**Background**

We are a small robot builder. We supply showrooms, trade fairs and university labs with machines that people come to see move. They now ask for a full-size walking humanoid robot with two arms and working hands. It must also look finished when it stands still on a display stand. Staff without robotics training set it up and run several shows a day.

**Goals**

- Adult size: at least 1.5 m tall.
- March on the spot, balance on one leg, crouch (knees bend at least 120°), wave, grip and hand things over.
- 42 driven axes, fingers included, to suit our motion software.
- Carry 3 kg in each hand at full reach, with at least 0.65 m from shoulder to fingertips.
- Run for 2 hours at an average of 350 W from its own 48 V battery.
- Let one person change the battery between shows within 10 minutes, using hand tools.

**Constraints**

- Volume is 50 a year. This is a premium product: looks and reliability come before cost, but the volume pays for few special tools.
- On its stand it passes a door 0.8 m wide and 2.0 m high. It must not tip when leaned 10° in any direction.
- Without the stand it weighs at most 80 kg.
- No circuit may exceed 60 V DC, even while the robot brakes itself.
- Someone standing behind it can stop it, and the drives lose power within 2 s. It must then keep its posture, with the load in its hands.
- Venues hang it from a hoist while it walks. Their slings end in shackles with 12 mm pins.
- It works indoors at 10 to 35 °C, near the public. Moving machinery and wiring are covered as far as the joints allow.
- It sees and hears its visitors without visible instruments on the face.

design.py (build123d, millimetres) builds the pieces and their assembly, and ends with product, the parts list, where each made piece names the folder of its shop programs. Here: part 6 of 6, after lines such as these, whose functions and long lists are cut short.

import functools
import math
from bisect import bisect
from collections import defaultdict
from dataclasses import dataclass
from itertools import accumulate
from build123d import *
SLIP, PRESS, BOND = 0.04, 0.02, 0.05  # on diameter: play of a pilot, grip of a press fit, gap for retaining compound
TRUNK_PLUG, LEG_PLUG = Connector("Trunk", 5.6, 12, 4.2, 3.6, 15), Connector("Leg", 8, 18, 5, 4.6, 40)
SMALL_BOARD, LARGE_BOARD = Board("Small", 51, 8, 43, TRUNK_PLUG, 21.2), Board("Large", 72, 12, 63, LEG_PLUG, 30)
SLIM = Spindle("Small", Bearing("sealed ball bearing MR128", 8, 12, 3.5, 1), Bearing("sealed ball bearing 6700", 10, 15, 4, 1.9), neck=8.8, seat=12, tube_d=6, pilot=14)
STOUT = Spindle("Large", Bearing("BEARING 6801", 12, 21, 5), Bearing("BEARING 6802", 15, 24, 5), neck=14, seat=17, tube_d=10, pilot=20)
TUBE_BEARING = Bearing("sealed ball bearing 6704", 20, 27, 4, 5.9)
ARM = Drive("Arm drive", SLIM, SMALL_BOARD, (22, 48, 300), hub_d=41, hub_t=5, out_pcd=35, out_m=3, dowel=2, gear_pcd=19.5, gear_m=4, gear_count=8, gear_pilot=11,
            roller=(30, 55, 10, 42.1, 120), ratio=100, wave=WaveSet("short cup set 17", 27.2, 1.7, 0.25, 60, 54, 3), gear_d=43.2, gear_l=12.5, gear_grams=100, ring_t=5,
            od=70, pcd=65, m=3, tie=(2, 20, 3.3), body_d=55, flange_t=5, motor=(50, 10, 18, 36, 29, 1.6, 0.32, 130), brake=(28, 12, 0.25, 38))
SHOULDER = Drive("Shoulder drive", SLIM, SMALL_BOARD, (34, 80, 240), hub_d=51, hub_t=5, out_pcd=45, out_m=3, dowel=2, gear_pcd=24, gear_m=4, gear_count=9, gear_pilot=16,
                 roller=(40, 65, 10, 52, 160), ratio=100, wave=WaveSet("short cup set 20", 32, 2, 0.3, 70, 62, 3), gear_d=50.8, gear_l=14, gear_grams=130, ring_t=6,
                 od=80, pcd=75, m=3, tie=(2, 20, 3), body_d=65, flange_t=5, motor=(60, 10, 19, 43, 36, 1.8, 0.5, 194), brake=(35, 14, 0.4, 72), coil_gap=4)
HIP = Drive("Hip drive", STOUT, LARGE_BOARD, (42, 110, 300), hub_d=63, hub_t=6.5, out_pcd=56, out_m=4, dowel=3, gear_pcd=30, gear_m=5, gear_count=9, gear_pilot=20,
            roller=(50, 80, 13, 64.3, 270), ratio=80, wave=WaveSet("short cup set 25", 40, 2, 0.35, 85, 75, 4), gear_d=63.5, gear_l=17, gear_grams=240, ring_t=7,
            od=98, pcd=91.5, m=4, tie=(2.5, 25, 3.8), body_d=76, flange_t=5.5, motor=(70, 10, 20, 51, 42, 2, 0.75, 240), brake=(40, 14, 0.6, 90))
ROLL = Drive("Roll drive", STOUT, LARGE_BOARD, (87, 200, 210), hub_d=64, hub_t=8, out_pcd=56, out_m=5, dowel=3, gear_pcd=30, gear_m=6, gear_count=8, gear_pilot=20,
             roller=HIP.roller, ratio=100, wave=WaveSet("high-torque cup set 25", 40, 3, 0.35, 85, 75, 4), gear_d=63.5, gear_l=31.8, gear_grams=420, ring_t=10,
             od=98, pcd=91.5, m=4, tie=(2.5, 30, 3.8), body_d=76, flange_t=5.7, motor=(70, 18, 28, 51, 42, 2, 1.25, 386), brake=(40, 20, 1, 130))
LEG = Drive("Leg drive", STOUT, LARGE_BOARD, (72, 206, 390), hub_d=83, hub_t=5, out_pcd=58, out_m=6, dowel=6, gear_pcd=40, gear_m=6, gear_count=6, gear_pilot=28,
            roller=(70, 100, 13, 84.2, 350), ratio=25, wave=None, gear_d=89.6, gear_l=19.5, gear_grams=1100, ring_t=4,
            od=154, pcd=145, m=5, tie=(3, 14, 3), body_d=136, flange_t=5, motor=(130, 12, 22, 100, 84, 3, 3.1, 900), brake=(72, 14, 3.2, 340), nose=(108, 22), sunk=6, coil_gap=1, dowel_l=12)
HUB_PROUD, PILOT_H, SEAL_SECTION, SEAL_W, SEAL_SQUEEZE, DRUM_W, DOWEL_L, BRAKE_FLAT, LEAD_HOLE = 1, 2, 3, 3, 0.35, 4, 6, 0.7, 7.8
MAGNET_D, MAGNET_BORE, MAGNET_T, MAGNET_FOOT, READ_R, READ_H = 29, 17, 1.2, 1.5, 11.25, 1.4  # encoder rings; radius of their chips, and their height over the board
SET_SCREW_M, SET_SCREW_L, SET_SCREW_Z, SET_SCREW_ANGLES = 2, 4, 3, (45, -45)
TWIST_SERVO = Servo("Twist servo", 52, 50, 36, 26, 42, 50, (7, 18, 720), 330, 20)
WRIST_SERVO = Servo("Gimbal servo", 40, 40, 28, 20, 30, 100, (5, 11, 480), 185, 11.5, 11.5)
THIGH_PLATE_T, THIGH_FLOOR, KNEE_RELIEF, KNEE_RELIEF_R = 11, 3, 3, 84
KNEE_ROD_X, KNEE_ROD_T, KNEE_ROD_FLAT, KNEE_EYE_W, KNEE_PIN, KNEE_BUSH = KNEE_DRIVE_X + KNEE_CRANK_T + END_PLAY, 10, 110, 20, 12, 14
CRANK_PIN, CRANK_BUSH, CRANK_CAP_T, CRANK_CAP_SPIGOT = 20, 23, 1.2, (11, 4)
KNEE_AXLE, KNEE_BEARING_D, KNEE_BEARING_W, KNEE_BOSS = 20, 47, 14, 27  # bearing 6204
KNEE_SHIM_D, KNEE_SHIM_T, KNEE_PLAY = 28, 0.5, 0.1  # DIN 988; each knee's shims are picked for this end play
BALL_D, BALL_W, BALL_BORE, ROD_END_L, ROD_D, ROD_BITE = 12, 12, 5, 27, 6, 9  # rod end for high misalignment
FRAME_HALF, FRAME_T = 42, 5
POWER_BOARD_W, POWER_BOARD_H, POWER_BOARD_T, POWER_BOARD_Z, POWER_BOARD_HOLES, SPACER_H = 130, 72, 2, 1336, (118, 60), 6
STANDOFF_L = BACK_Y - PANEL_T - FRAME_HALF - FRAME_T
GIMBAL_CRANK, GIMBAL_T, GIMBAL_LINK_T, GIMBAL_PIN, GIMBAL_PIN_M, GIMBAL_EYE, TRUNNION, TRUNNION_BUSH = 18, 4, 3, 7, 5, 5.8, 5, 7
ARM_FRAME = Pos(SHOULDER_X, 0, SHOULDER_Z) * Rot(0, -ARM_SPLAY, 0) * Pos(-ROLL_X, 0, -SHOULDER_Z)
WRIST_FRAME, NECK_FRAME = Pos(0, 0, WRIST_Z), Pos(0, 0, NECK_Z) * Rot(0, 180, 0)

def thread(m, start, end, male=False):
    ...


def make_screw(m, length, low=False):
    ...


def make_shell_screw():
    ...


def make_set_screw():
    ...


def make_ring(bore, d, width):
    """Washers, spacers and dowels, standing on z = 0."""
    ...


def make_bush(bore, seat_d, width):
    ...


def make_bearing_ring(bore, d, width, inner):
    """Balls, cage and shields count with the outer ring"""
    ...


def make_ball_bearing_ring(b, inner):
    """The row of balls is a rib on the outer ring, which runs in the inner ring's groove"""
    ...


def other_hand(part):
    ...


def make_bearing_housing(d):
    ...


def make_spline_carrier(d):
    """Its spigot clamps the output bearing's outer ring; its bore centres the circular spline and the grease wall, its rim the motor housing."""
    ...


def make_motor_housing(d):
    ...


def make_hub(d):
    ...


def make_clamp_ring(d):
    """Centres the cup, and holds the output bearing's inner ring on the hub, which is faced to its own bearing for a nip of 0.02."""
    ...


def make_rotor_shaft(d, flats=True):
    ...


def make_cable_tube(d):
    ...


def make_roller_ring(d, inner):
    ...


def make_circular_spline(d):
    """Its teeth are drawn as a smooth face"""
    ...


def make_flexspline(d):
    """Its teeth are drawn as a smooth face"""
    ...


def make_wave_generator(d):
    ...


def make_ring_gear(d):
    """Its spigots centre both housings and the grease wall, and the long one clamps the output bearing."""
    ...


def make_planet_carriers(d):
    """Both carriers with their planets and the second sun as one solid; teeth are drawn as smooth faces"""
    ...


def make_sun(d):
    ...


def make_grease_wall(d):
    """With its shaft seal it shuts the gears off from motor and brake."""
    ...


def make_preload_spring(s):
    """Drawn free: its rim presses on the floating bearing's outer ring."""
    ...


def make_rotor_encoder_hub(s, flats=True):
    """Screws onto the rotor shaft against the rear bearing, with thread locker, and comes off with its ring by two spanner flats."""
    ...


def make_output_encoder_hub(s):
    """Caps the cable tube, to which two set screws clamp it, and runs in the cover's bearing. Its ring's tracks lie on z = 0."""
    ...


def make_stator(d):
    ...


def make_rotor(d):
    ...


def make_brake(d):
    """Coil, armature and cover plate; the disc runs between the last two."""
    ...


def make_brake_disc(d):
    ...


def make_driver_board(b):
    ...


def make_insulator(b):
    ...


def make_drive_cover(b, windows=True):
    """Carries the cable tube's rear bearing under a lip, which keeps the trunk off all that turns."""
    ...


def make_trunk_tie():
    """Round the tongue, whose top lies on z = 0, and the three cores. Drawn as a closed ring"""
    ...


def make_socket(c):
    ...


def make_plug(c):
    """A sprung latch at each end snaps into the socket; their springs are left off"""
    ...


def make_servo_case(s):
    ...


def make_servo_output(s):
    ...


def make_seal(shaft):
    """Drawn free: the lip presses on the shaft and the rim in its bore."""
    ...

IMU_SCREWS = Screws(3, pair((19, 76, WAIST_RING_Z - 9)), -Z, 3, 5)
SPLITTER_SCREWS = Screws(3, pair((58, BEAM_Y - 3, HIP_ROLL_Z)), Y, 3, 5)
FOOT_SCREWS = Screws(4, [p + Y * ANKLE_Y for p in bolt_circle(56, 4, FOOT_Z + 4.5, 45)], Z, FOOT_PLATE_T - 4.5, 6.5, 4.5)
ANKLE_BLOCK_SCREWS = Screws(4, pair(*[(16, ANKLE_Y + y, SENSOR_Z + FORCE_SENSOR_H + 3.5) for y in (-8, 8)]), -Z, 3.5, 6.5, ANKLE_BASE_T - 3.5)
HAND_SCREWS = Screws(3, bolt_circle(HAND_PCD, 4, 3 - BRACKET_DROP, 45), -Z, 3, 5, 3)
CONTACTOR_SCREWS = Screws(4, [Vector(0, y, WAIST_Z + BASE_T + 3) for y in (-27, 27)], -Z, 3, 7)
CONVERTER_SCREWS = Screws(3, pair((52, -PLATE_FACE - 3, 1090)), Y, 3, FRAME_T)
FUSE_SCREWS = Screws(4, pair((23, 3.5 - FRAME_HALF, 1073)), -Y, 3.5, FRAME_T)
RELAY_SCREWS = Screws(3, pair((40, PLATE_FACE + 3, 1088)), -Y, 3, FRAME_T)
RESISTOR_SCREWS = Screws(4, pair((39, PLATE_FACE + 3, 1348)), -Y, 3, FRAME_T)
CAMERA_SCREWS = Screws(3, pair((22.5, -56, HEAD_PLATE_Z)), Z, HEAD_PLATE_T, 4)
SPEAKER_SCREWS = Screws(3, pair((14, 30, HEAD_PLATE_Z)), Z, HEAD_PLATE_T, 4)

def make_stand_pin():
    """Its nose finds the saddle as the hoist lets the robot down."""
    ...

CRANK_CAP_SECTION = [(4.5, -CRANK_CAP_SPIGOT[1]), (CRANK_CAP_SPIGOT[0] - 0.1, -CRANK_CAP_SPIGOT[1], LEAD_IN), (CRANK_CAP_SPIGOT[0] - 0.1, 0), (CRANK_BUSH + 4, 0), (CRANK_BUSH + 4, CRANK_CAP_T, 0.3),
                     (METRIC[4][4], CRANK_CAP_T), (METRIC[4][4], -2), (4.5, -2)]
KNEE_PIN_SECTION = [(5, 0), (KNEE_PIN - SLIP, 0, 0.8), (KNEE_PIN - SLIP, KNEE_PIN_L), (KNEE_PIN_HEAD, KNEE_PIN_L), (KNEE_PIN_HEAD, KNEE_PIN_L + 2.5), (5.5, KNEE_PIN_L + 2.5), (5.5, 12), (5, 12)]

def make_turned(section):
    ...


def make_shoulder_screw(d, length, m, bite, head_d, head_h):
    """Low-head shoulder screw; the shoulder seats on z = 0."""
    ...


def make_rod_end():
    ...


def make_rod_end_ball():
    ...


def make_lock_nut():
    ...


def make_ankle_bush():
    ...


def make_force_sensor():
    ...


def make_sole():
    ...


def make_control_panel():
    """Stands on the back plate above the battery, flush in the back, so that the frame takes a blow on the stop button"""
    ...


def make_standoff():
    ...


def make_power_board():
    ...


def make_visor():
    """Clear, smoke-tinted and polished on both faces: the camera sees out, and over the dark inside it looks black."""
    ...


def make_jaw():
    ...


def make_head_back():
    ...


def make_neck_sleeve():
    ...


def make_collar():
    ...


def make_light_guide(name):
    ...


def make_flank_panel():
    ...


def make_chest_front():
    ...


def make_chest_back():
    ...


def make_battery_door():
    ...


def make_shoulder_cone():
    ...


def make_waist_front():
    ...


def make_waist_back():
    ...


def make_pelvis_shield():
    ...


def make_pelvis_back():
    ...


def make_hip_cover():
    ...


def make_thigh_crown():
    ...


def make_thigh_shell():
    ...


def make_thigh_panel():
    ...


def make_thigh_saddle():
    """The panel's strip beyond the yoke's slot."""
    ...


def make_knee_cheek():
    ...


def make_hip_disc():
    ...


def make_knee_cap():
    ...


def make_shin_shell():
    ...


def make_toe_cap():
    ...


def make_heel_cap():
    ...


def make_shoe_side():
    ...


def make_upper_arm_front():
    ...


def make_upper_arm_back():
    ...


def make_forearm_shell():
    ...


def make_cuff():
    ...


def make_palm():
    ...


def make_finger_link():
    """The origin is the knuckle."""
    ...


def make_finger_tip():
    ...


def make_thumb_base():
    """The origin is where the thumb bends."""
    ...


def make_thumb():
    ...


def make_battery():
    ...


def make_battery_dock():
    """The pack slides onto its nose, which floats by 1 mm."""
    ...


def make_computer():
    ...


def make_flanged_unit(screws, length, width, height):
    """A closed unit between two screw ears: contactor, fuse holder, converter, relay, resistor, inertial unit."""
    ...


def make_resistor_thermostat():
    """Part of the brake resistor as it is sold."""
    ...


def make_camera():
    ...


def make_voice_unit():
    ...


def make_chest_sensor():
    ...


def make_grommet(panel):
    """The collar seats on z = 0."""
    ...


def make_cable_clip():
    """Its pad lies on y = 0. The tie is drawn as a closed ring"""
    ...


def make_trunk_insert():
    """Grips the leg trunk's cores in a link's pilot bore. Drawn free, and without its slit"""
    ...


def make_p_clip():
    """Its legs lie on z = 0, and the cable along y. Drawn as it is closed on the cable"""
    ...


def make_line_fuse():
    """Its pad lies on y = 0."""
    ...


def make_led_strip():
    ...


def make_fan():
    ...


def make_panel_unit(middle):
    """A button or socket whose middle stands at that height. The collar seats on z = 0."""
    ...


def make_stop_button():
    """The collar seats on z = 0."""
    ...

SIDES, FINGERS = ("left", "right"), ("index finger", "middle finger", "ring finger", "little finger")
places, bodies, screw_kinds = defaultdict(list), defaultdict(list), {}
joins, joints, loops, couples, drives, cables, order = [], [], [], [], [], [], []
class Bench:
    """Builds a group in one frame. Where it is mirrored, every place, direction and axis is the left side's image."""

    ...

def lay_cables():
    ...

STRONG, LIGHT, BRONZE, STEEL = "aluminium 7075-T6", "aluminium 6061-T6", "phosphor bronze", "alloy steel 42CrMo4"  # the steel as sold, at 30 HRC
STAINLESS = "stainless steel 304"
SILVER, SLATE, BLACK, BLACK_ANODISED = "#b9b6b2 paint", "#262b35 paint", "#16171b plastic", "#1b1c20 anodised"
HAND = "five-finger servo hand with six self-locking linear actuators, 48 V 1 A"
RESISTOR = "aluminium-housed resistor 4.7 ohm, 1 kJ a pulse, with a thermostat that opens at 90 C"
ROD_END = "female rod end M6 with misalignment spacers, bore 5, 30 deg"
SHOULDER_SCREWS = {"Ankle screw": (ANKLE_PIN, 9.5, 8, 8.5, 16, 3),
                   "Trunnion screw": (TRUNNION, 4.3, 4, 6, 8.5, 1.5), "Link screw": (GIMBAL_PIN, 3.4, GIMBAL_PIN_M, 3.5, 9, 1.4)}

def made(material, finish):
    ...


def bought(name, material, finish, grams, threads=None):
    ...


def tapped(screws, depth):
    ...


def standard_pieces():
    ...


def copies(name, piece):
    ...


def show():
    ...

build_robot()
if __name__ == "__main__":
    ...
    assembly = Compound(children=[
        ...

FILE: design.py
        *copies("Jaw", make_jaw()),  # Jaw
        *copies("Head back", make_head_back()),  # Head back
        *copies("Chest front", make_chest_front()),  # Chest front
        *copies("Chest back", make_chest_back()),  # Chest back
        *copies("Battery door", make_battery_door()),  # Battery door
        *copies("Pelvis shield", make_pelvis_shield()),  # Pelvis shield
        *copies("Pelvis back", make_pelvis_back()),  # Pelvis back
        *copies("Hip disc", make_hip_disc()),  # Hip disc
        *copies("Forearm shell", make_forearm_shell()),  # Forearm shell
        *copies("Cuff", make_cuff()),  # Cuff
        *copies("Thigh shell left", make_thigh_shell()),  # Thigh shell left
        *copies("Thigh shell right", other_hand(make_thigh_shell())),  # Thigh shell right
        *copies("Thigh crown left", make_thigh_crown()),  # Thigh crown left
        *copies("Thigh crown right", other_hand(make_thigh_crown())),  # Thigh crown right
        *copies("Knee cheek left", make_knee_cheek()),  # Knee cheek left
        *copies("Knee cheek right", other_hand(make_knee_cheek())),  # Knee cheek right
        *copies("Shin shell left", make_shin_shell()),  # Shin shell left
        *copies("Shin shell right", other_hand(make_shin_shell())),  # Shin shell right
        *copies("Shoe side left", make_shoe_side()),  # Shoe side left
        *copies("Shoe side right", other_hand(make_shoe_side())),  # Shoe side right
        *copies("Upper arm front left", make_upper_arm_front()),  # Upper arm front left
        *copies("Upper arm front right", other_hand(make_upper_arm_front())),  # Upper arm front right
        *copies("Upper arm back left", make_upper_arm_back()),  # Upper arm back left
        *copies("Upper arm back right", other_hand(make_upper_arm_back())),  # Upper arm back right
        *copies("Waist front", make_waist_front()),  # Waist front
        *copies("Waist back", make_waist_back()),  # Waist back
        *copies("Shoulder cone", make_shoulder_cone()),  # Shoulder cone
        *copies("Hip cover", make_hip_cover()),  # Hip cover
        *copies("Flank panel", make_flank_panel()),  # Flank panel
        *copies("Thigh panel left", make_thigh_panel()),  # Thigh panel left
        *copies("Thigh panel right", other_hand(make_thigh_panel())),  # Thigh panel right
        *copies("Thigh saddle left", make_thigh_saddle()),  # Thigh saddle left
        *copies("Thigh saddle right", other_hand(make_thigh_saddle())),  # Thigh saddle right
        *copies("Neck sleeve", make_neck_sleeve()),  # Neck sleeve
        *copies("Collar", make_collar()),  # Collar
        *copies("Knee cap", make_knee_cap()),  # Knee cap
        *copies("Toe cap", make_toe_cap()),  # Toe cap
        *copies("Heel cap", make_heel_cap()),  # Heel cap
        *copies("Visor", make_visor()),  # Visor
        *copies("Collar light", make_light_guide("Collar light")),  # Collar light
        *copies("Chest light", make_light_guide("Chest light")),  # Chest light
        *copies("Waist light", make_light_guide("Waist light")),  # Waist light
        *copies("Arm drive bearing housing", make_bearing_housing(ARM)),  # Arm drive bearing housing
        *copies("Arm drive motor housing", make_motor_housing(ARM)),  # Arm drive motor housing
        *copies("Arm drive hub", make_hub(ARM)),  # Arm drive hub
        *copies("Arm drive rotor shaft", make_rotor_shaft(ARM)),  # Arm drive rotor shaft
        *copies("Arm drive cable tube", make_cable_tube(ARM)),  # Arm drive cable tube
        *copies("Arm drive clamp ring", make_clamp_ring(ARM)),  # Arm drive clamp ring
        *copies("Arm drive spline carrier", make_spline_carrier(ARM)),  # Arm drive spline carrier
        *copies("Arm drive reducer ring", make_circular_spline(ARM)),  # Arm drive reducer ring
        *copies("Arm drive reducer output", make_flexspline(ARM)),  # Arm drive reducer output
        *copies("Arm drive reducer input", make_wave_generator(ARM)),  # Arm drive reducer input
        *copies("Arm drive stator", make_stator(ARM)),  # Arm drive stator
        *copies("Arm drive rotor", make_rotor(ARM)),  # Arm drive rotor
        *copies("Arm drive brake", make_brake(ARM)),  # Arm drive brake
        *copies("Arm drive brake disc", make_brake_disc(ARM)),  # Arm drive brake disc
        *copies("Arm drive roller bearing inner ring", make_roller_ring(ARM, True)),  # Arm drive roller bearing inner ring
        *copies("Arm drive roller bearing outer ring", make_roller_ring(ARM, False)),  # Arm drive roller bearing outer ring
        *copies("Arm drive seal", make_seal(ARM.hub_d)),  # Arm drive seal
        *copies("Shoulder drive bearing housing", make_bearing_housing(SHOULDER)),  # Shoulder drive bearing housing
        *copies("Shoulder drive motor housing", make_motor_housing(SHOULDER)),  # Shoulder drive motor housing
        *copies("Shoulder drive hub", make_hub(SHOULDER)),  # Shoulder drive hub
        *copies("Shoulder drive rotor shaft", make_rotor_shaft(SHOULDER)),  # Shoulder drive rotor shaft
        *copies("Shoulder drive cable tube", make_cable_tube(SHOULDER)),  # Shoulder drive cable tube
        *copies("Shoulder drive clamp ring", make_clamp_ring(SHOULDER)),  # Shoulder drive clamp ring
        *copies("Shoulder drive spline carrier", make_spline_carrier(SHOULDER)),  # Shoulder drive spline carrier
        *copies("Shoulder drive reducer ring", make_circular_spline(SHOULDER)),  # Shoulder drive reducer ring
        *copies("Shoulder drive reducer output", make_flexspline(SHOULDER)),  # Shoulder drive reducer output
        *copies("Shoulder drive reducer input", make_wave_generator(SHOULDER)),  # Shoulder drive reducer input
        *copies("Shoulder drive stator", make_stator(SHOULDER)),  # Shoulder drive stator
        *copies("Shoulder drive rotor", make_rotor(SHOULDER)),  # Shoulder drive rotor
        *copies("Shoulder drive brake", make_brake(SHOULDER)),  # Shoulder drive brake
        *copies("Shoulder drive brake disc", make_brake_disc(SHOULDER)),  # Shoulder drive brake disc
        *copies("Shoulder drive roller bearing inner ring", make_roller_ring(SHOULDER, True)),  # Shoulder drive roller bearing inner ring
        *copies("Shoulder drive roller bearing outer ring", make_roller_ring(SHOULDER, False)),  # Shoulder drive roller bearing outer ring
        *copies("Shoulder drive seal", make_seal(SHOULDER.hub_d)),  # Shoulder drive seal
        *copies("Hip drive bearing housing", make_bearing_housing(HIP)),  # Hip drive bearing housing
        *copies("Hip drive motor housing", make_motor_housing(HIP)),  # Hip drive motor housing
        *copies("Hip drive hub", make_hub(HIP)),  # Hip drive hub
        *copies("Hip drive rotor shaft", make_rotor_shaft(HIP)),  # Hip drive rotor shaft
        *copies("Hip drive cable tube", make_cable_tube(HIP)),  # Hip drive cable tube
        *copies("Hip drive clamp ring", make_clamp_ring(HIP)),  # Hip drive clamp ring
        *copies("Hip drive spline carrier", make_spline_carrier(HIP)),  # Hip drive spline carrier
        *copies("Hip drive reducer ring", make_circular_spline(HIP)),  # Hip drive reducer ring
        *copies("Hip drive reducer output", make_flexspline(HIP)),  # Hip drive reducer output
        *copies("Hip drive reducer input", make_wave_generator(HIP)),  # Hip drive reducer input
        *copies("Hip drive stator", make_stator(HIP)),  # Hip drive stator
        *copies("Hip drive rotor", make_rotor(HIP)),  # Hip drive rotor
        *copies("Hip drive brake", make_brake(HIP)),  # Hip drive brake
        *copies("Hip drive brake disc", make_brake_disc(HIP)),  # Hip drive brake disc
        *copies("Hip drive roller bearing inner ring", make_roller_ring(HIP, True)),  # Hip drive roller bearing inner ring
        *copies("Hip drive roller bearing outer ring", make_roller_ring(HIP, False)),  # Hip drive roller bearing outer ring
        *copies("Hip drive seal", make_seal(HIP.hub_d)),  # Hip drive seal
        *copies("Roll drive bearing housing", make_bearing_housing(ROLL)),  # Roll drive bearing housing
        *copies("Roll drive motor housing", make_motor_housing(ROLL)),  # Roll drive motor housing
        *copies("Roll drive hub", make_hub(ROLL)),  # Roll drive hub
        *copies("Roll drive rotor shaft", make_rotor_shaft(ROLL)),  # Roll drive rotor shaft
        *copies("Roll drive cable tube", make_cable_tube(ROLL)),  # Roll drive cable tube
        *copies("Roll drive clamp ring", make_clamp_ring(ROLL)),  # Roll drive clamp ring
        *copies("Roll drive spline carrier", make_spline_carrier(ROLL)),  # Roll drive spline carrier
        *copies("Roll drive reducer ring", make_circular_spline(ROLL)),  # Roll drive reducer ring
        *copies("Roll drive reducer output", make_flexspline(ROLL)),  # Roll drive reducer output
        *copies("Roll drive reducer input", make_wave_generator(ROLL)),  # Roll drive reducer input
        *copies("Roll drive stator", make_stator(ROLL)),  # Roll drive stator
        *copies("Roll drive rotor", make_rotor(ROLL)),  # Roll drive rotor
        *copies("Roll drive brake", make_brake(ROLL)),  # Roll drive brake
        *copies("Roll drive brake disc", make_brake_disc(ROLL)),  # Roll drive brake disc
        *copies("Roll drive roller bearing inner ring", make_roller_ring(ROLL, True)),  # Roll drive roller bearing inner ring
        *copies("Roll drive roller bearing outer ring", make_roller_ring(ROLL, False)),  # Roll drive roller bearing outer ring
        *copies("Roll drive seal", make_seal(ROLL.hub_d)),  # Roll drive seal
        *copies("Leg drive bearing housing", make_bearing_housing(LEG)),  # Leg drive bearing housing
        *copies("Leg drive motor housing", make_motor_housing(LEG)),  # Leg drive motor housing
        *copies("Leg drive hub", make_hub(LEG)),  # Leg drive hub
        *copies("Leg drive rotor shaft", make_rotor_shaft(LEG)),  # Leg drive rotor shaft
        *copies("Leg drive cable tube", make_cable_tube(LEG)),  # Leg drive cable tube
        *copies("Leg drive reducer ring", make_ring_gear(LEG)),  # Leg drive reducer ring
        *copies("Leg drive reducer output", make_planet_carriers(LEG)),  # Leg drive reducer output
        *copies("Leg drive reducer input", make_sun(LEG)),  # Leg drive reducer input
        *copies("Leg drive stator", make_stator(LEG)),  # Leg drive stator
        *copies("Leg drive rotor", make_rotor(LEG)),  # Leg drive rotor
        *copies("Leg drive brake", make_brake(LEG)),  # Leg drive brake
        *copies("Leg drive brake disc", make_brake_disc(LEG)),  # Leg drive brake disc
        *copies("Leg drive roller bearing inner ring", make_roller_ring(LEG, True)),  # Leg drive roller bearing inner ring
        *copies("Leg drive roller bearing outer ring", make_roller_ring(LEG, False)),  # Leg drive roller bearing outer ring
        *copies("Leg drive seal", make_seal(LEG.hub_d)),  # Leg drive seal
        *copies("Grease wall 60", make_grease_wall(ARM)),  # Grease wall 60
        *copies("Grease wall 70", make_grease_wall(SHOULDER)),  # Grease wall 70
        *copies("Grease wall 85", make_grease_wall(HIP)),  # Grease wall 85
        *copies("Grease wall 96", make_grease_wall(LEG)),  # Grease wall 96
        *copies("Small rotor bearing inner ring", make_ball_bearing_ring(SLIM.rear, True)),  # Small rotor bearing inner ring
        *copies("Small front bearing inner ring", make_ball_bearing_ring(SLIM.front, True)),  # Small front bearing inner ring
        *copies("Small rotor bearing outer ring", make_ball_bearing_ring(SLIM.rear, False)),  # Small rotor bearing outer ring
        *copies("Small front bearing outer ring", make_ball_bearing_ring(SLIM.front, False)),  # Small front bearing outer ring
        *copies("Small preload spring", make_preload_spring(SLIM)),  # Small preload spring
        *copies("Small shaft seal", make_seal(SLIM.land)),  # Small shaft seal
        *copies("Small rotor encoder hub", make_rotor_encoder_hub(SLIM)),  # Small rotor encoder hub
        *copies("Small output encoder hub", make_output_encoder_hub(SLIM)),  # Small output encoder hub
        *copies("Small insulator", make_insulator(SMALL_BOARD)),  # Small insulator
        *copies("Small driver board", make_driver_board(SMALL_BOARD)),  # Small driver board
        *copies("Small drive cover", make_drive_cover(SMALL_BOARD)),  # Small drive cover
        *copies("Large rotor bearing inner ring", make_ball_bearing_ring(STOUT.rear, True)),  # Large rotor bearing inner ring
        *copies("Large front bearing inner ring", make_ball_bearing_ring(STOUT.front, True)),  # Large front bearing inner ring
        *copies("Large rotor bearing outer ring", make_ball_bearing_ring(STOUT.rear, False)),  # Large rotor bearing outer ring
        *copies("Large front bearing outer ring", make_ball_bearing_ring(STOUT.front, False)),  # Large front bearing outer ring

        *copies("Large preload spring", make_preload_spring(STOUT)),  # Large preload spring
        *copies("Large shaft seal", make_seal(STOUT.land)),  # Large shaft seal
        *copies("Large rotor encoder hub", make_rotor_encoder_hub(STOUT)),  # Large rotor encoder hub
        *copies("Large output encoder hub", make_output_encoder_hub(STOUT)),  # Large output encoder hub
        *copies("Large insulator", make_insulator(LARGE_BOARD)),  # Large insulator
        *copies("Large driver board", make_driver_board(LARGE_BOARD)),  # Large driver board
        *copies("Large drive cover", make_drive_cover(LARGE_BOARD)),  # Large drive cover
        *copies("Encoder magnet", make_ring(MAGNET_BORE, MAGNET_D, MAGNET_T)),  # Encoder magnet
        *copies("Tube bearing inner ring", make_ball_bearing_ring(TUBE_BEARING, True)),  # Tube bearing inner ring
        *copies("Tube bearing outer ring", make_ball_bearing_ring(TUBE_BEARING, False)),  # Tube bearing outer ring
        *copies("Cover spacer", make_ring(2.7, 5, SMALL_BOARD.room)),  # Cover spacer
        *copies("Set screw", make_set_screw()),  # Set screw
        *copies("Trunk tie", make_trunk_tie()),  # Trunk tie
        *copies("Twist servo case", make_servo_case(TWIST_SERVO)),  # Twist servo case
        *copies("Twist servo output", make_servo_output(TWIST_SERVO)),  # Twist servo output
        *copies("Gimbal servo case", make_servo_case(WRIST_SERVO)),  # Gimbal servo case
        *copies("Gimbal servo output", make_servo_output(WRIST_SERVO)),  # Gimbal servo output
        *copies("Dowel 2", make_ring(0, 2 + PRESS / 2, DOWEL_L)),  # Dowel 2
        *copies("Dowel 3", make_ring(0, 3 + PRESS / 2, DOWEL_L)),  # Dowel 3
        *copies("Dowel 6", make_ring(0, 6 + PRESS / 2, LEG.dowel_l)),  # Dowel 6
        *copies("Knee bearing inner ring", make_bearing_ring(KNEE_AXLE, KNEE_BEARING_D, KNEE_BEARING_W, True)),  # Knee bearing inner ring
        *copies("Knee bearing outer ring", make_bearing_ring(KNEE_AXLE, KNEE_BEARING_D, KNEE_BEARING_W, False)),  # Knee bearing outer ring
        *copies("Knee shim", make_ring(KNEE_AXLE, KNEE_SHIM_D, KNEE_SHIM_T)),  # Knee shim
        *copies("Knee pin", make_turned(KNEE_PIN_SECTION)),  # Knee pin
        *copies("Pin washer", make_ring(5.3, 15, 1.2)),  # Pin washer
        *copies("Stand pin", make_stand_pin()),  # Stand pin
        *copies("Axle washer", make_ring(6.6, 24, 2)),  # Axle washer
        *copies("Long knee bush", make_bush(KNEE_PIN, KNEE_BUSH, KNEE_EYE_W)),  # Long knee bush
        *copies("Short knee bush", make_bush(CRANK_PIN, CRANK_BUSH, KNEE_ROD_T)),  # Short knee bush
        *copies("Trunnion bush", make_bush(TRUNNION, TRUNNION_BUSH, GIMBAL_T)),  # Trunnion bush
        *copies("Ankle bush", make_ankle_bush()),  # Ankle bush
        *copies("Crank cap", make_turned(CRANK_CAP_SECTION)),  # Crank cap
        *copies("Ankle screw", make_shoulder_screw(*SHOULDER_SCREWS["Ankle screw"])),  # Ankle screw
        *copies("Trunnion screw", make_shoulder_screw(*SHOULDER_SCREWS["Trunnion screw"])),  # Trunnion screw
        *copies("Link screw", make_shoulder_screw(*SHOULDER_SCREWS["Link screw"])),  # Link screw
        *copies("Lock nut", make_lock_nut()),  # Lock nut
        *copies("Rod end", make_rod_end()),  # Rod end
        *copies("Rod end ball", make_rod_end_ball()),  # Rod end ball
        *copies("Palm left", make_palm()),  # Palm left
        *copies("Palm right", other_hand(make_palm())),  # Palm right
        *copies("Finger link", make_finger_link()),  # Finger link
        *copies("Finger tip", make_finger_tip()),  # Finger tip
        *copies("Thumb base", make_thumb_base()),  # Thumb base
        *copies("Thumb", make_thumb()),  # Thumb
        *copies("Force sensor", make_force_sensor()),  # Force sensor
        *copies("Battery", make_battery()),  # Battery
        *copies("Motion computer", make_computer()),  # Motion computer
        *copies("Perception computer", make_computer()),  # Perception computer
        *copies("Contactor", make_flanged_unit(CONTACTOR_SCREWS, 42, 30, 44)),  # Contactor
        *copies("Main fuse", make_flanged_unit(FUSE_SCREWS, 36, 22, 22)),  # Main fuse
        *copies("Safety relay", make_flanged_unit(RELAY_SCREWS, 70, 44, 23)),  # Safety relay
        *copies("Brake resistor", make_flanged_unit(RESISTOR_SCREWS, 66, 40, 24)),  # Brake resistor
        *copies("Battery dock", make_battery_dock()),  # Battery dock
        *copies("Ankle fuse", make_line_fuse()),  # Ankle fuse
        *copies("Converter", make_flanged_unit(CONVERTER_SCREWS, 94, 50, 22)),  # Converter
        *copies("Inertial unit", make_flanged_unit(IMU_SCREWS, 28, 28, 13)),  # Inertial unit
        *copies("Depth camera", make_camera()),  # Depth camera
        *copies("Voice unit", make_voice_unit()),  # Voice unit
        *copies("Chest sensor", make_chest_sensor()),  # Chest sensor
        *copies("LED strip", make_led_strip()),  # LED strip
        *copies("Fan", make_fan()),  # Fan
        *copies("Stop button", make_stop_button()),  # Stop button
        *copies("Power button", make_panel_unit(3)),  # Power button
        *copies("Reset button", make_panel_unit(2.5)),  # Reset button
        *copies("Charging socket", make_panel_unit(-6)),  # Charging socket
        *copies("Panel nut", make_ring(16, 20, 4)),  # Panel nut
        *copies("Sole", make_sole()),  # Sole
        *copies("Power board", make_power_board()),  # Power board
        *copies("Trunk socket", make_socket(TRUNK_PLUG)),  # Trunk socket
        *copies("Trunk plug", make_plug(TRUNK_PLUG)),  # Trunk plug
        *copies("Leg socket", make_socket(LEG_PLUG)),  # Leg socket
        *copies("Leg plug", make_plug(LEG_PLUG)),  # Leg plug
        *copies("Bus splitter", make_flanged_unit(SPLITTER_SCREWS, 100, 30, 20)),  # Bus splitter
        *copies("Long grommet", make_grommet(THIGH_PLATE_T)),  # Long grommet
        *copies("Short grommet", make_grommet(FRAME_T)),  # Short grommet
        *copies("Cable clip", make_cable_clip()),  # Cable clip
        *copies("P-clip", make_p_clip()),  # P-clip
        *copies("Trunk insert", make_trunk_insert()),  # Trunk insert
        *copies("Control panel", make_control_panel()),  # Control panel
        *copies("Panel standoff", make_standoff()),  # Panel standoff
        *copies("Resistor thermostat", make_resistor_thermostat()),  # Resistor thermostat
        *copies("Board spacer", make_ring(3.2, 6, SPACER_H)),  # Board spacer
        *copies("Low screw M3x6", make_screw(3, 6, low=True)),  # Low screw M3x6
        *copies("Low screw M3x8", make_screw(3, 8, low=True)),  # Low screw M3x8
        *copies("Low screw M3x10", make_screw(3, 10, low=True)),  # Low screw M3x10
        *copies("Low screw M3x12", make_screw(3, 12, low=True)),  # Low screw M3x12
        *copies("Low screw M4x8", make_screw(4, 8, low=True)),  # Low screw M4x8
        *copies("Low screw M4x10", make_screw(4, 10, low=True)),  # Low screw M4x10
        *copies("Low screw M4x14", make_screw(4, 14, low=True)),  # Low screw M4x14
        *copies("Low screw M4x16", make_screw(4, 16, low=True)),  # Low screw M4x16
        *copies("Low screw M5x10", make_screw(5, 10, low=True)),  # Low screw M5x10
        *copies("Low screw M6x12", make_screw(6, 12, low=True)),  # Low screw M6x12
        *copies("Low screw M6x14", make_screw(6, 14, low=True)),  # Low screw M6x14
        *copies("Screw M2x6", make_screw(2, 6)),  # Screw M2x6
        *copies("Screw M2x8", make_screw(2, 8)),  # Screw M2x8
        *copies("Screw M2x20", make_screw(2, 20)),  # Screw M2x20
        *copies("Screw M2.5x12", make_screw(2.5, 12)),  # Screw M2.5x12
        *copies("Screw M2.5x25", make_screw(2.5, 25)),  # Screw M2.5x25
        *copies("Screw M2.5x30", make_screw(2.5, 30)),  # Screw M2.5x30
        *copies("Screw M3x6", make_screw(3, 6)),  # Screw M3x6
        *copies("Screw M3x8", make_screw(3, 8)),  # Screw M3x8
        *copies("Screw M3x10", make_screw(3, 10)),  # Screw M3x10
        *copies("Screw M3x12", make_screw(3, 12)),  # Screw M3x12
        *copies("Screw M3x14", make_screw(3, 14)),  # Screw M3x14
        *copies("Screw M3x20", make_screw(3, 20)),  # Screw M3x20
        *copies("Screw M3x30", make_screw(3, 30)),  # Screw M3x30
        *copies("Screw M3x35", make_screw(3, 35)),  # Screw M3x35
        *copies("Screw M3x40", make_screw(3, 40)),  # Screw M3x40
        *copies("Screw M4x8", make_screw(4, 8)),  # Screw M4x8
        *copies("Screw M4x10", make_screw(4, 10)),  # Screw M4x10
        *copies("Screw M4x12", make_screw(4, 12)),  # Screw M4x12
        *copies("Screw M4x14", make_screw(4, 14)),  # Screw M4x14
        *copies("Screw M4x16", make_screw(4, 16)),  # Screw M4x16
        *copies("Screw M4x50", make_screw(4, 50)),  # Screw M4x50
        *copies("Screw M4x55", make_screw(4, 55)),  # Screw M4x55
        *copies("Screw M5x14", make_screw(5, 14)),  # Screw M5x14
        *copies("Screw M5x16", make_screw(5, 16)),  # Screw M5x16
        *copies("Screw M5x18", make_screw(5, 18)),  # Screw M5x18
        *copies("Screw M5x20", make_screw(5, 20)),  # Screw M5x20
        *copies("Screw M5x22", make_screw(5, 22)),  # Screw M5x22
        *copies("Screw M5x30", make_screw(5, 30)),  # Screw M5x30
        *copies("Screw M6x12", make_screw(6, 12)),  # Screw M6x12
        *copies("Screw M6x18", make_screw(6, 18)),  # Screw M6x18
        *copies("Screw M6x20", make_screw(6, 20)),  # Screw M6x20
        *copies("Screw M6x22", make_screw(6, 22)),  # Screw M6x22
        *copies("Shell screw", make_shell_screw()),  # Shell screw
    ])

    pieces = standard_pieces() | {
        "Stand plate": made("mild steel S235", "#a9a9a6 paint"),
        "Stand post": made("mild steel S235", "#a9a9a6 paint"),
        "Stand saddle": made("mild steel S235", "#a9a9a6 paint"),
        "Pelvis beam": made(STRONG, BLACK_ANODISED),
        "Waist bracket": made(STRONG, BLACK_ANODISED),
        "Roll link": made(STRONG, BLACK_ANODISED),
        "Thigh web": made(STRONG, BLACK_ANODISED),
        "Thigh brace": made(STRONG, BLACK_ANODISED),
        "Hoist lug": made(STRONG, BLACK_ANODISED),
        "Air duct": made("PA12", BLACK),
        "Knee crank": made(STEEL, "blackened steel"),
        "Crank cap": made(BRONZE, "bronze"),
        "Knee rod": made(STRONG, BLACK_ANODISED),
        "Ankle crank": made(STRONG, BLACK_ANODISED),
        "Ankle block": made(STRONG, BLACK_ANODISED),
        "Foot plate": made(STRONG, BLACK_ANODISED),
        "Shoulder link": made(STRONG, BLACK_ANODISED),
        "Elbow link": made(STRONG, BLACK_ANODISED),
        "Forearm frame": made(STRONG, BLACK_ANODISED),
        "Gimbal fork": made(STRONG, BLACK_ANODISED),
        "Gimbal yoke": made(STRONG, BLACK_ANODISED),
        "Gimbal crank": made(STRONG, BLACK_ANODISED),
        "Gimbal bracket": made(STRONG, BLACK_ANODISED),
        "Hip yoke left": made(STRONG, BLACK_ANODISED),
        "Hip yoke right": made(STRONG, BLACK_ANODISED),
        "Shin frame left": made(STRONG, BLACK_ANODISED),
        "Shin frame right": made(STRONG, BLACK_ANODISED),
        "Upper arm frame left": made(STRONG, BLACK_ANODISED),
        "Upper arm frame right": made(STRONG, BLACK_ANODISED),
        "Outer thigh plate left": made(STRONG, BLACK_ANODISED),
        "Outer thigh plate right": made(STRONG, BLACK_ANODISED),
        "Inner thigh plate left": made(STRONG, BLACK_ANODISED),
        "Inner thigh plate right": made(STRONG, BLACK_ANODISED),
        "Torso base": made(LIGHT, "aluminium"),
        "Battery shelf": made(LIGHT, "aluminium"),
        "Neck deck": made(LIGHT, "aluminium"),
        "Shoulder ring": made(LIGHT, "aluminium"),
        "Head plate": made(LIGHT, "aluminium"),
        "Trim ring": made(LIGHT, "aluminium"),
        "Front plate": made(LIGHT, "aluminium"),
        "Back plate": made(LIGHT, "aluminium"),
        "Knee axle": made(STEEL, "blackened steel"),
        "Ankle cross": made(STEEL, "blackened steel"),
        "Gimbal link": made(BRONZE, "bronze"),
        "Long ankle rod": made(STAINLESS, "stainless steel"),
        "Short ankle rod": made(STAINLESS, "stainless steel"),
        "Jaw": made("PA12", SILVER),
        "Head back": made("PA12", SILVER),
        "Chest front": made("PA12", SILVER),
        "Chest back": made("PA12", SILVER),
        "Battery door": made("PA12", SILVER),
        "Pelvis shield": made("PA12", SILVER),
        "Pelvis back": made("PA12", SILVER),
        "Hip disc": made("PA12", SILVER),
        "Forearm shell": made("PA12", SILVER),
        "Cuff": made("PA12", SILVER),
        "Thigh shell left": made("PA12", SILVER),
        "Thigh shell right": made("PA12", SILVER),
        "Thigh crown left": made("PA12", SILVER),
        "Thigh crown right": made("PA12", SILVER),
        "Knee cheek left": made("PA12", SILVER),
        "Knee cheek right": made("PA12", SILVER),
        "Shin shell left": made("PA12", SILVER),
        "Shin shell right": made("PA12", SILVER),
        "Shoe side left": made("PA12", SILVER),
        "Shoe side right": made("PA12", SILVER),
        "Upper arm front left": made("PA12", SILVER),
        "Upper arm front right": made("PA12", SILVER),
        "Upper arm back left": made("PA12", SILVER),
        "Upper arm back right": made("PA12", SILVER),
        "Waist front": made("PA12", SLATE),
        "Waist back": made("PA12", SLATE),
        "Shoulder cone": made("PA12", SLATE),
        "Hip cover": made("PA12", SLATE),
        "Flank panel": made("PA12", SLATE),
        "Thigh panel left": made("PA12", SLATE),
        "Thigh panel right": made("PA12", SLATE),
        "Thigh saddle left": made("PA12", SLATE),
        "Thigh saddle right": made("PA12", SLATE),
        "Neck sleeve": made("PA12", BLACK),
        "Collar": made("PA12", BLACK),
        "Knee cap": made("PA12", BLACK),
        "Toe cap": made("PA12", BLACK),
        "Heel cap": made("PA12", BLACK),
        "Visor": made("resin", "#08090d plastic"),
        "Collar light": made("resin", "#5a9aa6 plastic"),
        "Chest light": made("resin", "#5a9aa6 plastic"),
        "Waist light": made("resin", "#5a9aa6 plastic"),
        "Dowel 2": {"bought": "ISO2338 2x6"},
        "Dowel 3": {"bought": "ISO2338 3x6"},
        "Dowel 6": {"bought": "ISO2338 6x12"},
        "Set screw": {"bought": f"ISO4026 M{SET_SCREW_M}x{SET_SCREW_L}"},
        "Encoder magnet": bought(f"nonius magnet ring {MAGNET_BORE} x {MAGNET_D} x {MAGNET_T}, 32 and 31 pole pairs, steel backed", "steel and bonded ferrite", "grey steel", 3.3),
        "Cover spacer": bought("spacer sleeve 2.7 x 5 x 4", "aluminium", "aluminium", 0.15),
        "Trunk tie": bought("cable tie 2.5 x 100, nylon, 80 N", "pa66", BLACK, 0.1) | {"flexible": True},
        "Knee bearing inner ring": {"bought": "BEARING 6204"},
        "Knee bearing outer ring": {"bought": "BEARING 6204"},
        "Knee pin": made(STEEL, "blackened steel"),
        "Pin washer": bought("large washer 5.3 x 15 x 1.2", "steel", "blackened steel", 1.4),
        "Stand pin": bought("locating pin with tapered nose, 8 x 30", "hardened steel", "ground steel", 10),
        "Axle washer": bought("large washer 6.6 x 24 x 2", "steel", "blackened steel", 6.5),
        "Long knee bush": bought("wrapped bush 12 x 14 x 20, PTFE lined", "steel, bronze and ptfe", "bronze", 6),
        "Short knee bush": bought("wrapped bush 20 x 23 x 10, PTFE lined", "steel, bronze and ptfe", "bronze", 7.5),
        "Trunnion bush": bought("wrapped bush 5 x 7 x 4, PTFE lined", "steel, bronze and ptfe", "bronze", 0.6),
        "Ankle bush": bought("collar bush, PTFE lined, bore 10, seat 12, 9 long", "steel, bronze and ptfe", "bronze", 3.5),
        "Lock nut": {"bought": "ISO4035 M6"},
        "Rod end": bought(ROD_END, "zinc steel", "blackened steel", 14, [thread(ROD_D, (0, 0, -ROD_END_L), (0, 0, 12 - ROD_END_L))]),
        "Rod end ball": bought(ROD_END, "bearing steel", "chrome", 5),
        "Palm left": bought(HAND, "aluminium", "#e4e0da paint", 375, tapped(HAND_SCREWS.at(WRIST_FRAME), 6)),
        "Palm right": bought(HAND, "aluminium", "#e4e0da paint", 375, tapped(HAND_SCREWS.at(WRIST_FRAME), 6)),
        "Finger link": bought(HAND, "aluminium", "#e4e0da paint", 12),
        "Finger tip": bought(HAND, "aluminium, padded", BLACK, 8),
        "Thumb base": bought(HAND, "aluminium", BLACK, 14),
        "Thumb": bought(HAND, "aluminium, padded", BLACK, 28),
        "Force sensor": bought("six-axis force sensor 70 x 20, 48 V, CAN", "aluminium", BLACK_ANODISED, 190, tapped(FOOT_SCREWS, 8) + tapped(ANKLE_BLOCK_SCREWS, 8)),
        "Battery": bought("lithium-ion battery pack 48 V 20 Ah, 60 A and 120 A for 2 s, with protection board, thermistor, and blind-mate contacts for power, switch and charging", "cells in a case", BLACK, 5600),
        "Motion computer": bought("motion control computer 12 V 35 W, six CAN FD channels", "aluminium", BLACK_ANODISED, 520),
        "Perception computer": bought("perception computer 12 V 60 W, 275 TOPS, with radio", "aluminium", BLACK_ANODISED, 600),
        "Contactor": bought("DC contactor 60 V 100 A, coil 12 V, with precharge, coil diode and mirror contact", "pbt and copper", BLACK, 150),
        "Safety relay": bought("two-channel safety relay 12 V, monitored reset, one prompt and two delayed outputs, 1.5 s", "pa6 and copper", "yellow plastic", 130),
        "Brake resistor": bought(RESISTOR, "aluminium, potted", "aluminium", 115),
        "Resistor thermostat": bought(RESISTOR, "phenolic and bimetal", BLACK, 4),
        "Control panel": made(LIGHT, BLACK_ANODISED),
        "Panel standoff": bought(f"hexagon standoff M4 x {STANDOFF_L}, male and female", "steel", "zinc steel", 17,
                                 [thread(4, (0, 0, 0), (0, 0, -FRAME_T), True), thread(4, (0, 0, STANDOFF_L), (0, 0, STANDOFF_L - 10))]),
        "Battery dock": bought("floating blind-mate battery connector, 2 shrouded poles, 80 V 75 A, and 4 auxiliary contacts 10 A", "pbt and copper", BLACK, 35),
        "Ankle fuse": bought("blade fuse 58 V 15 A in a self-adhesive in-line holder", "pa6 and copper", BLACK, 6),
        "Reset button": bought("momentary push button switch 16 mm, 60 V 1 A", "stainless steel", "stainless steel", 12, [{"male": True, "d": 16, "pitch": 1, "from": [0, 0, -9.5], "to": [0, 0, -0.5]}]),
        "Main fuse": bought("two-way fuse holder 58 V with a slow 60 A and a 7.5 A fuse", "pbt and copper", BLACK, 40),
        "Converter": bought("DC-DC converter 48 V to 12 V 12 A, common minus, fused input", "aluminium, potted", "aluminium", 240),
        "Inertial unit": bought("inertial measurement sensor 48 V, CAN", "aluminium", "#d9731a paint", 25),
        "Depth camera": bought("stereo depth camera 90 x 25 x 25, USB 5 V", "aluminium", "aluminium", 75, tapped(CAMERA_SCREWS, 6)),
        "Voice unit": bought("four-microphone array with speaker 2 W, USB 5 V", "abs", BLACK, 30, tapped(SPEAKER_SCREWS, 6)),
        "Chest sensor": bought("range sensor bar 12 V", "abs", BLACK, 8),
        "LED strip": bought("LED strip 28 x 5, 12 V 0.3 W", "fr4", "white plastic", 0.6),
        "Fan": bought("axial fan 40 x 40 x 28, open corners, 12 V 3.5 W, 28 m3/h, 200 Pa", "pbt, glass-filled", BLACK, 45),
        "Stop button": bought("emergency stop button 16 mm, 30 mm head, 2 NC", "pa6", "red plastic", 16, [{"male": True, "d": 16, "pitch": 1, "from": [0, 0, -9.5], "to": [0, 0, -0.5]}]),
        "Power button": bought("latching push button switch 16 mm, 60 V 1 A", "stainless steel", "stainless steel", 12, [{"male": True, "d": 16, "pitch": 1, "from": [0, 0, -9.5], "to": [0, 0, -0.5]}]),
        "Charging socket": bought("round panel socket 16 mm, 2 shrouded poles, 60 V 7 A", "zinc alloy", "nickel", 9, [{"male": True, "d": 16, "pitch": 1, "from": [0, 0, -9.5], "to": [0, 0, -0.5]}]),
        "Panel nut": bought("panel nut M16 x 1", "pa6", "grey plastic", 1.5, [{"male": False, "d": 16, "pitch": 1, "from": [0, 0, 0], "to": [0, 0, 4]}]),
        "Sole": made("rubber NR", "black rubber"),
        "Power board": made("FR4", "#1d4fa0 plastic"),
        "Bus splitter": bought("fuse block 58 V 100 A with minus bar, four ways with slow fuses of 40, 40, 15 and 2 A", "pbt and copper", BLACK, 120),
        "Long grommet": bought("push-in cable grommet, hole 9, panel 11", "rubber EPDM", "black rubber", 0.3),
        "Short grommet": bought("push-in cable grommet, hole 9, panel 5", "rubber EPDM", "black rubber", 0.3),
        "Cable clip": bought("self-adhesive cable tie mount 12 x 12 with tie", "pa6", BLACK, 0.5),
        "P-clip": bought("nylon cable clamp for 3.5 cable, 10 wide, M4 eye", "pa6", BLACK, 0.5),
        "Trunk insert": bought("slit sealing insert 20 x 5 for flat cable", "rubber EPDM", "black rubber", 1.8),
        "Knee shim": bought(f"shim ring {KNEE_AXLE} x {KNEE_SHIM_D} x {KNEE_SHIM_T}, steel, DIN 988", "steel strip, cold rolled", "steel", 1.2),
        "Board spacer": bought("spacer sleeve 3.2 x 6 x 6", "aluminium", "aluminium", 0.3),
    }
    lay_cables()
    product = {
        "name": "Full-size bipedal humanoid robot",
        "yearly": 50,
        "pieces": {name: entry if "bought" in entry else {"folder": name.lower().replace(" ", "_"), **entry} for name, entry in pieces.items()},
        "bodies": dict(bodies),
        "joins": joins,  # glue: retaining compound on round seats, adhesive on sole, shells, lights and clips
        "joints": joints,  # the legs have their whole ranges only off the stand; the controller keeps the limbs apart
        "loops": loops,
        "couples": couples,
        # Each built drive's brake closes without power and holds more than its rated torque: 100 N m at hip roll, 80 at hip pitch and knee, 75 at ankle pitch, 50 at ankle roll,
        # 48 at hip yaw and waist, 40 at a shoulder, 25 at arm yaw and elbow. Wrists and neck have none. Stopped in mid-step it can topple, so it walks on a safety rope at the hoist lugs.
        "drives": drives,  # an ankle's two drives share both its axes: each gives a third of the pitch torque, and half of the roll torque more or less
        "tools": [{"on": f"Palm {side}-1", "at": Bench("", side, ARM_FRAME).point((-15, 0, 760)), "payload_kg": 3} for side in SIDES],
        "balances": True,  # off its stand
        # 48 V, 60 A (120 for 2 s; the controller shares that out): battery, dock, main fuse, two contactors in series, power board, and back.
        #   power button and charging socket, 5 A: from the control panel to the dock's auxiliary contacts; no lead goes to the battery or its door
        #   body trunk, on the 60 A main fuse, with three CAN pairs: to the bus splitter's fuses
        #     each leg, 40 A, on a CAN bus of its own: hip roll, yaw and pitch and knee drives; then, behind the 15 A ankle fuse, two ankle drives and the force sensor
        #     waist drive, 15 A, and inertial unit, 2 A, on the third bus
        #   each arm, 10 A, with its bus: shoulder pitch and roll, arm yaw and elbow drives, three wrist servos, hand
        #   neck, 5 A, with its bus: three servos
        #   brake resistor, 12 A in pulses of a few ms, 4 A rms: the power board's chopper switches it across the drives' side of the contactors above 57 V. If the chopper sticks,
        #     its own 5 A fuse opens on the 10 A; if it runs hot, its thermostat opens one channel of the safety relay, which drops the contactors
        # A drive's own board takes the trunk in and passes it on. It feeds the stator (phase current on the small board 5 A, 12 at peak; on the large 14 A, 39 at peak), reads its thermistor,
        #   switches the brake, and reads each of the two absolute encoder rings with a chip of its own; zero is stored with the hub's dowel in a gauge. Hip pitch and knee of one leg draw
        #   25 A from the trunk at rated torque and full speed. Each bus ends in 120 ohm on the power board and in its last node. Servos and hands have their drivers and encoders inside.
        # 12 V, 12 A: converter, on a 7.5 A fuse ahead of the contactors, its minus common. Through the power board: both computers, two fans, lights, range sensor, safety relay with both coils.
        # 5 V, 1.5 A each: two of the perception computer's USB ports, each with its own cable up the neck, to the depth camera and to the voice unit.
        # Both contacts of the stop button go to the safety relay; the motion computer's watchdog and radio stop open one channel too. The relay tells the computer at once, which sets
        #   both feet down and closes the brakes, and drops both contactors 1.5 s later. They close again only at the reset button, and only if both mirror contacts had shut.
        "cables": cables,  # braided sleeves in the joints' bores, and plugs on bought units are left off
        "order": order,  # cables are threaded as each joint goes on, and get their plugs' housings afterward
        "show": show(),
        "spec": {"grams": 93000, "volts": 48, "watts": 350, "run_hours": 2},
    }
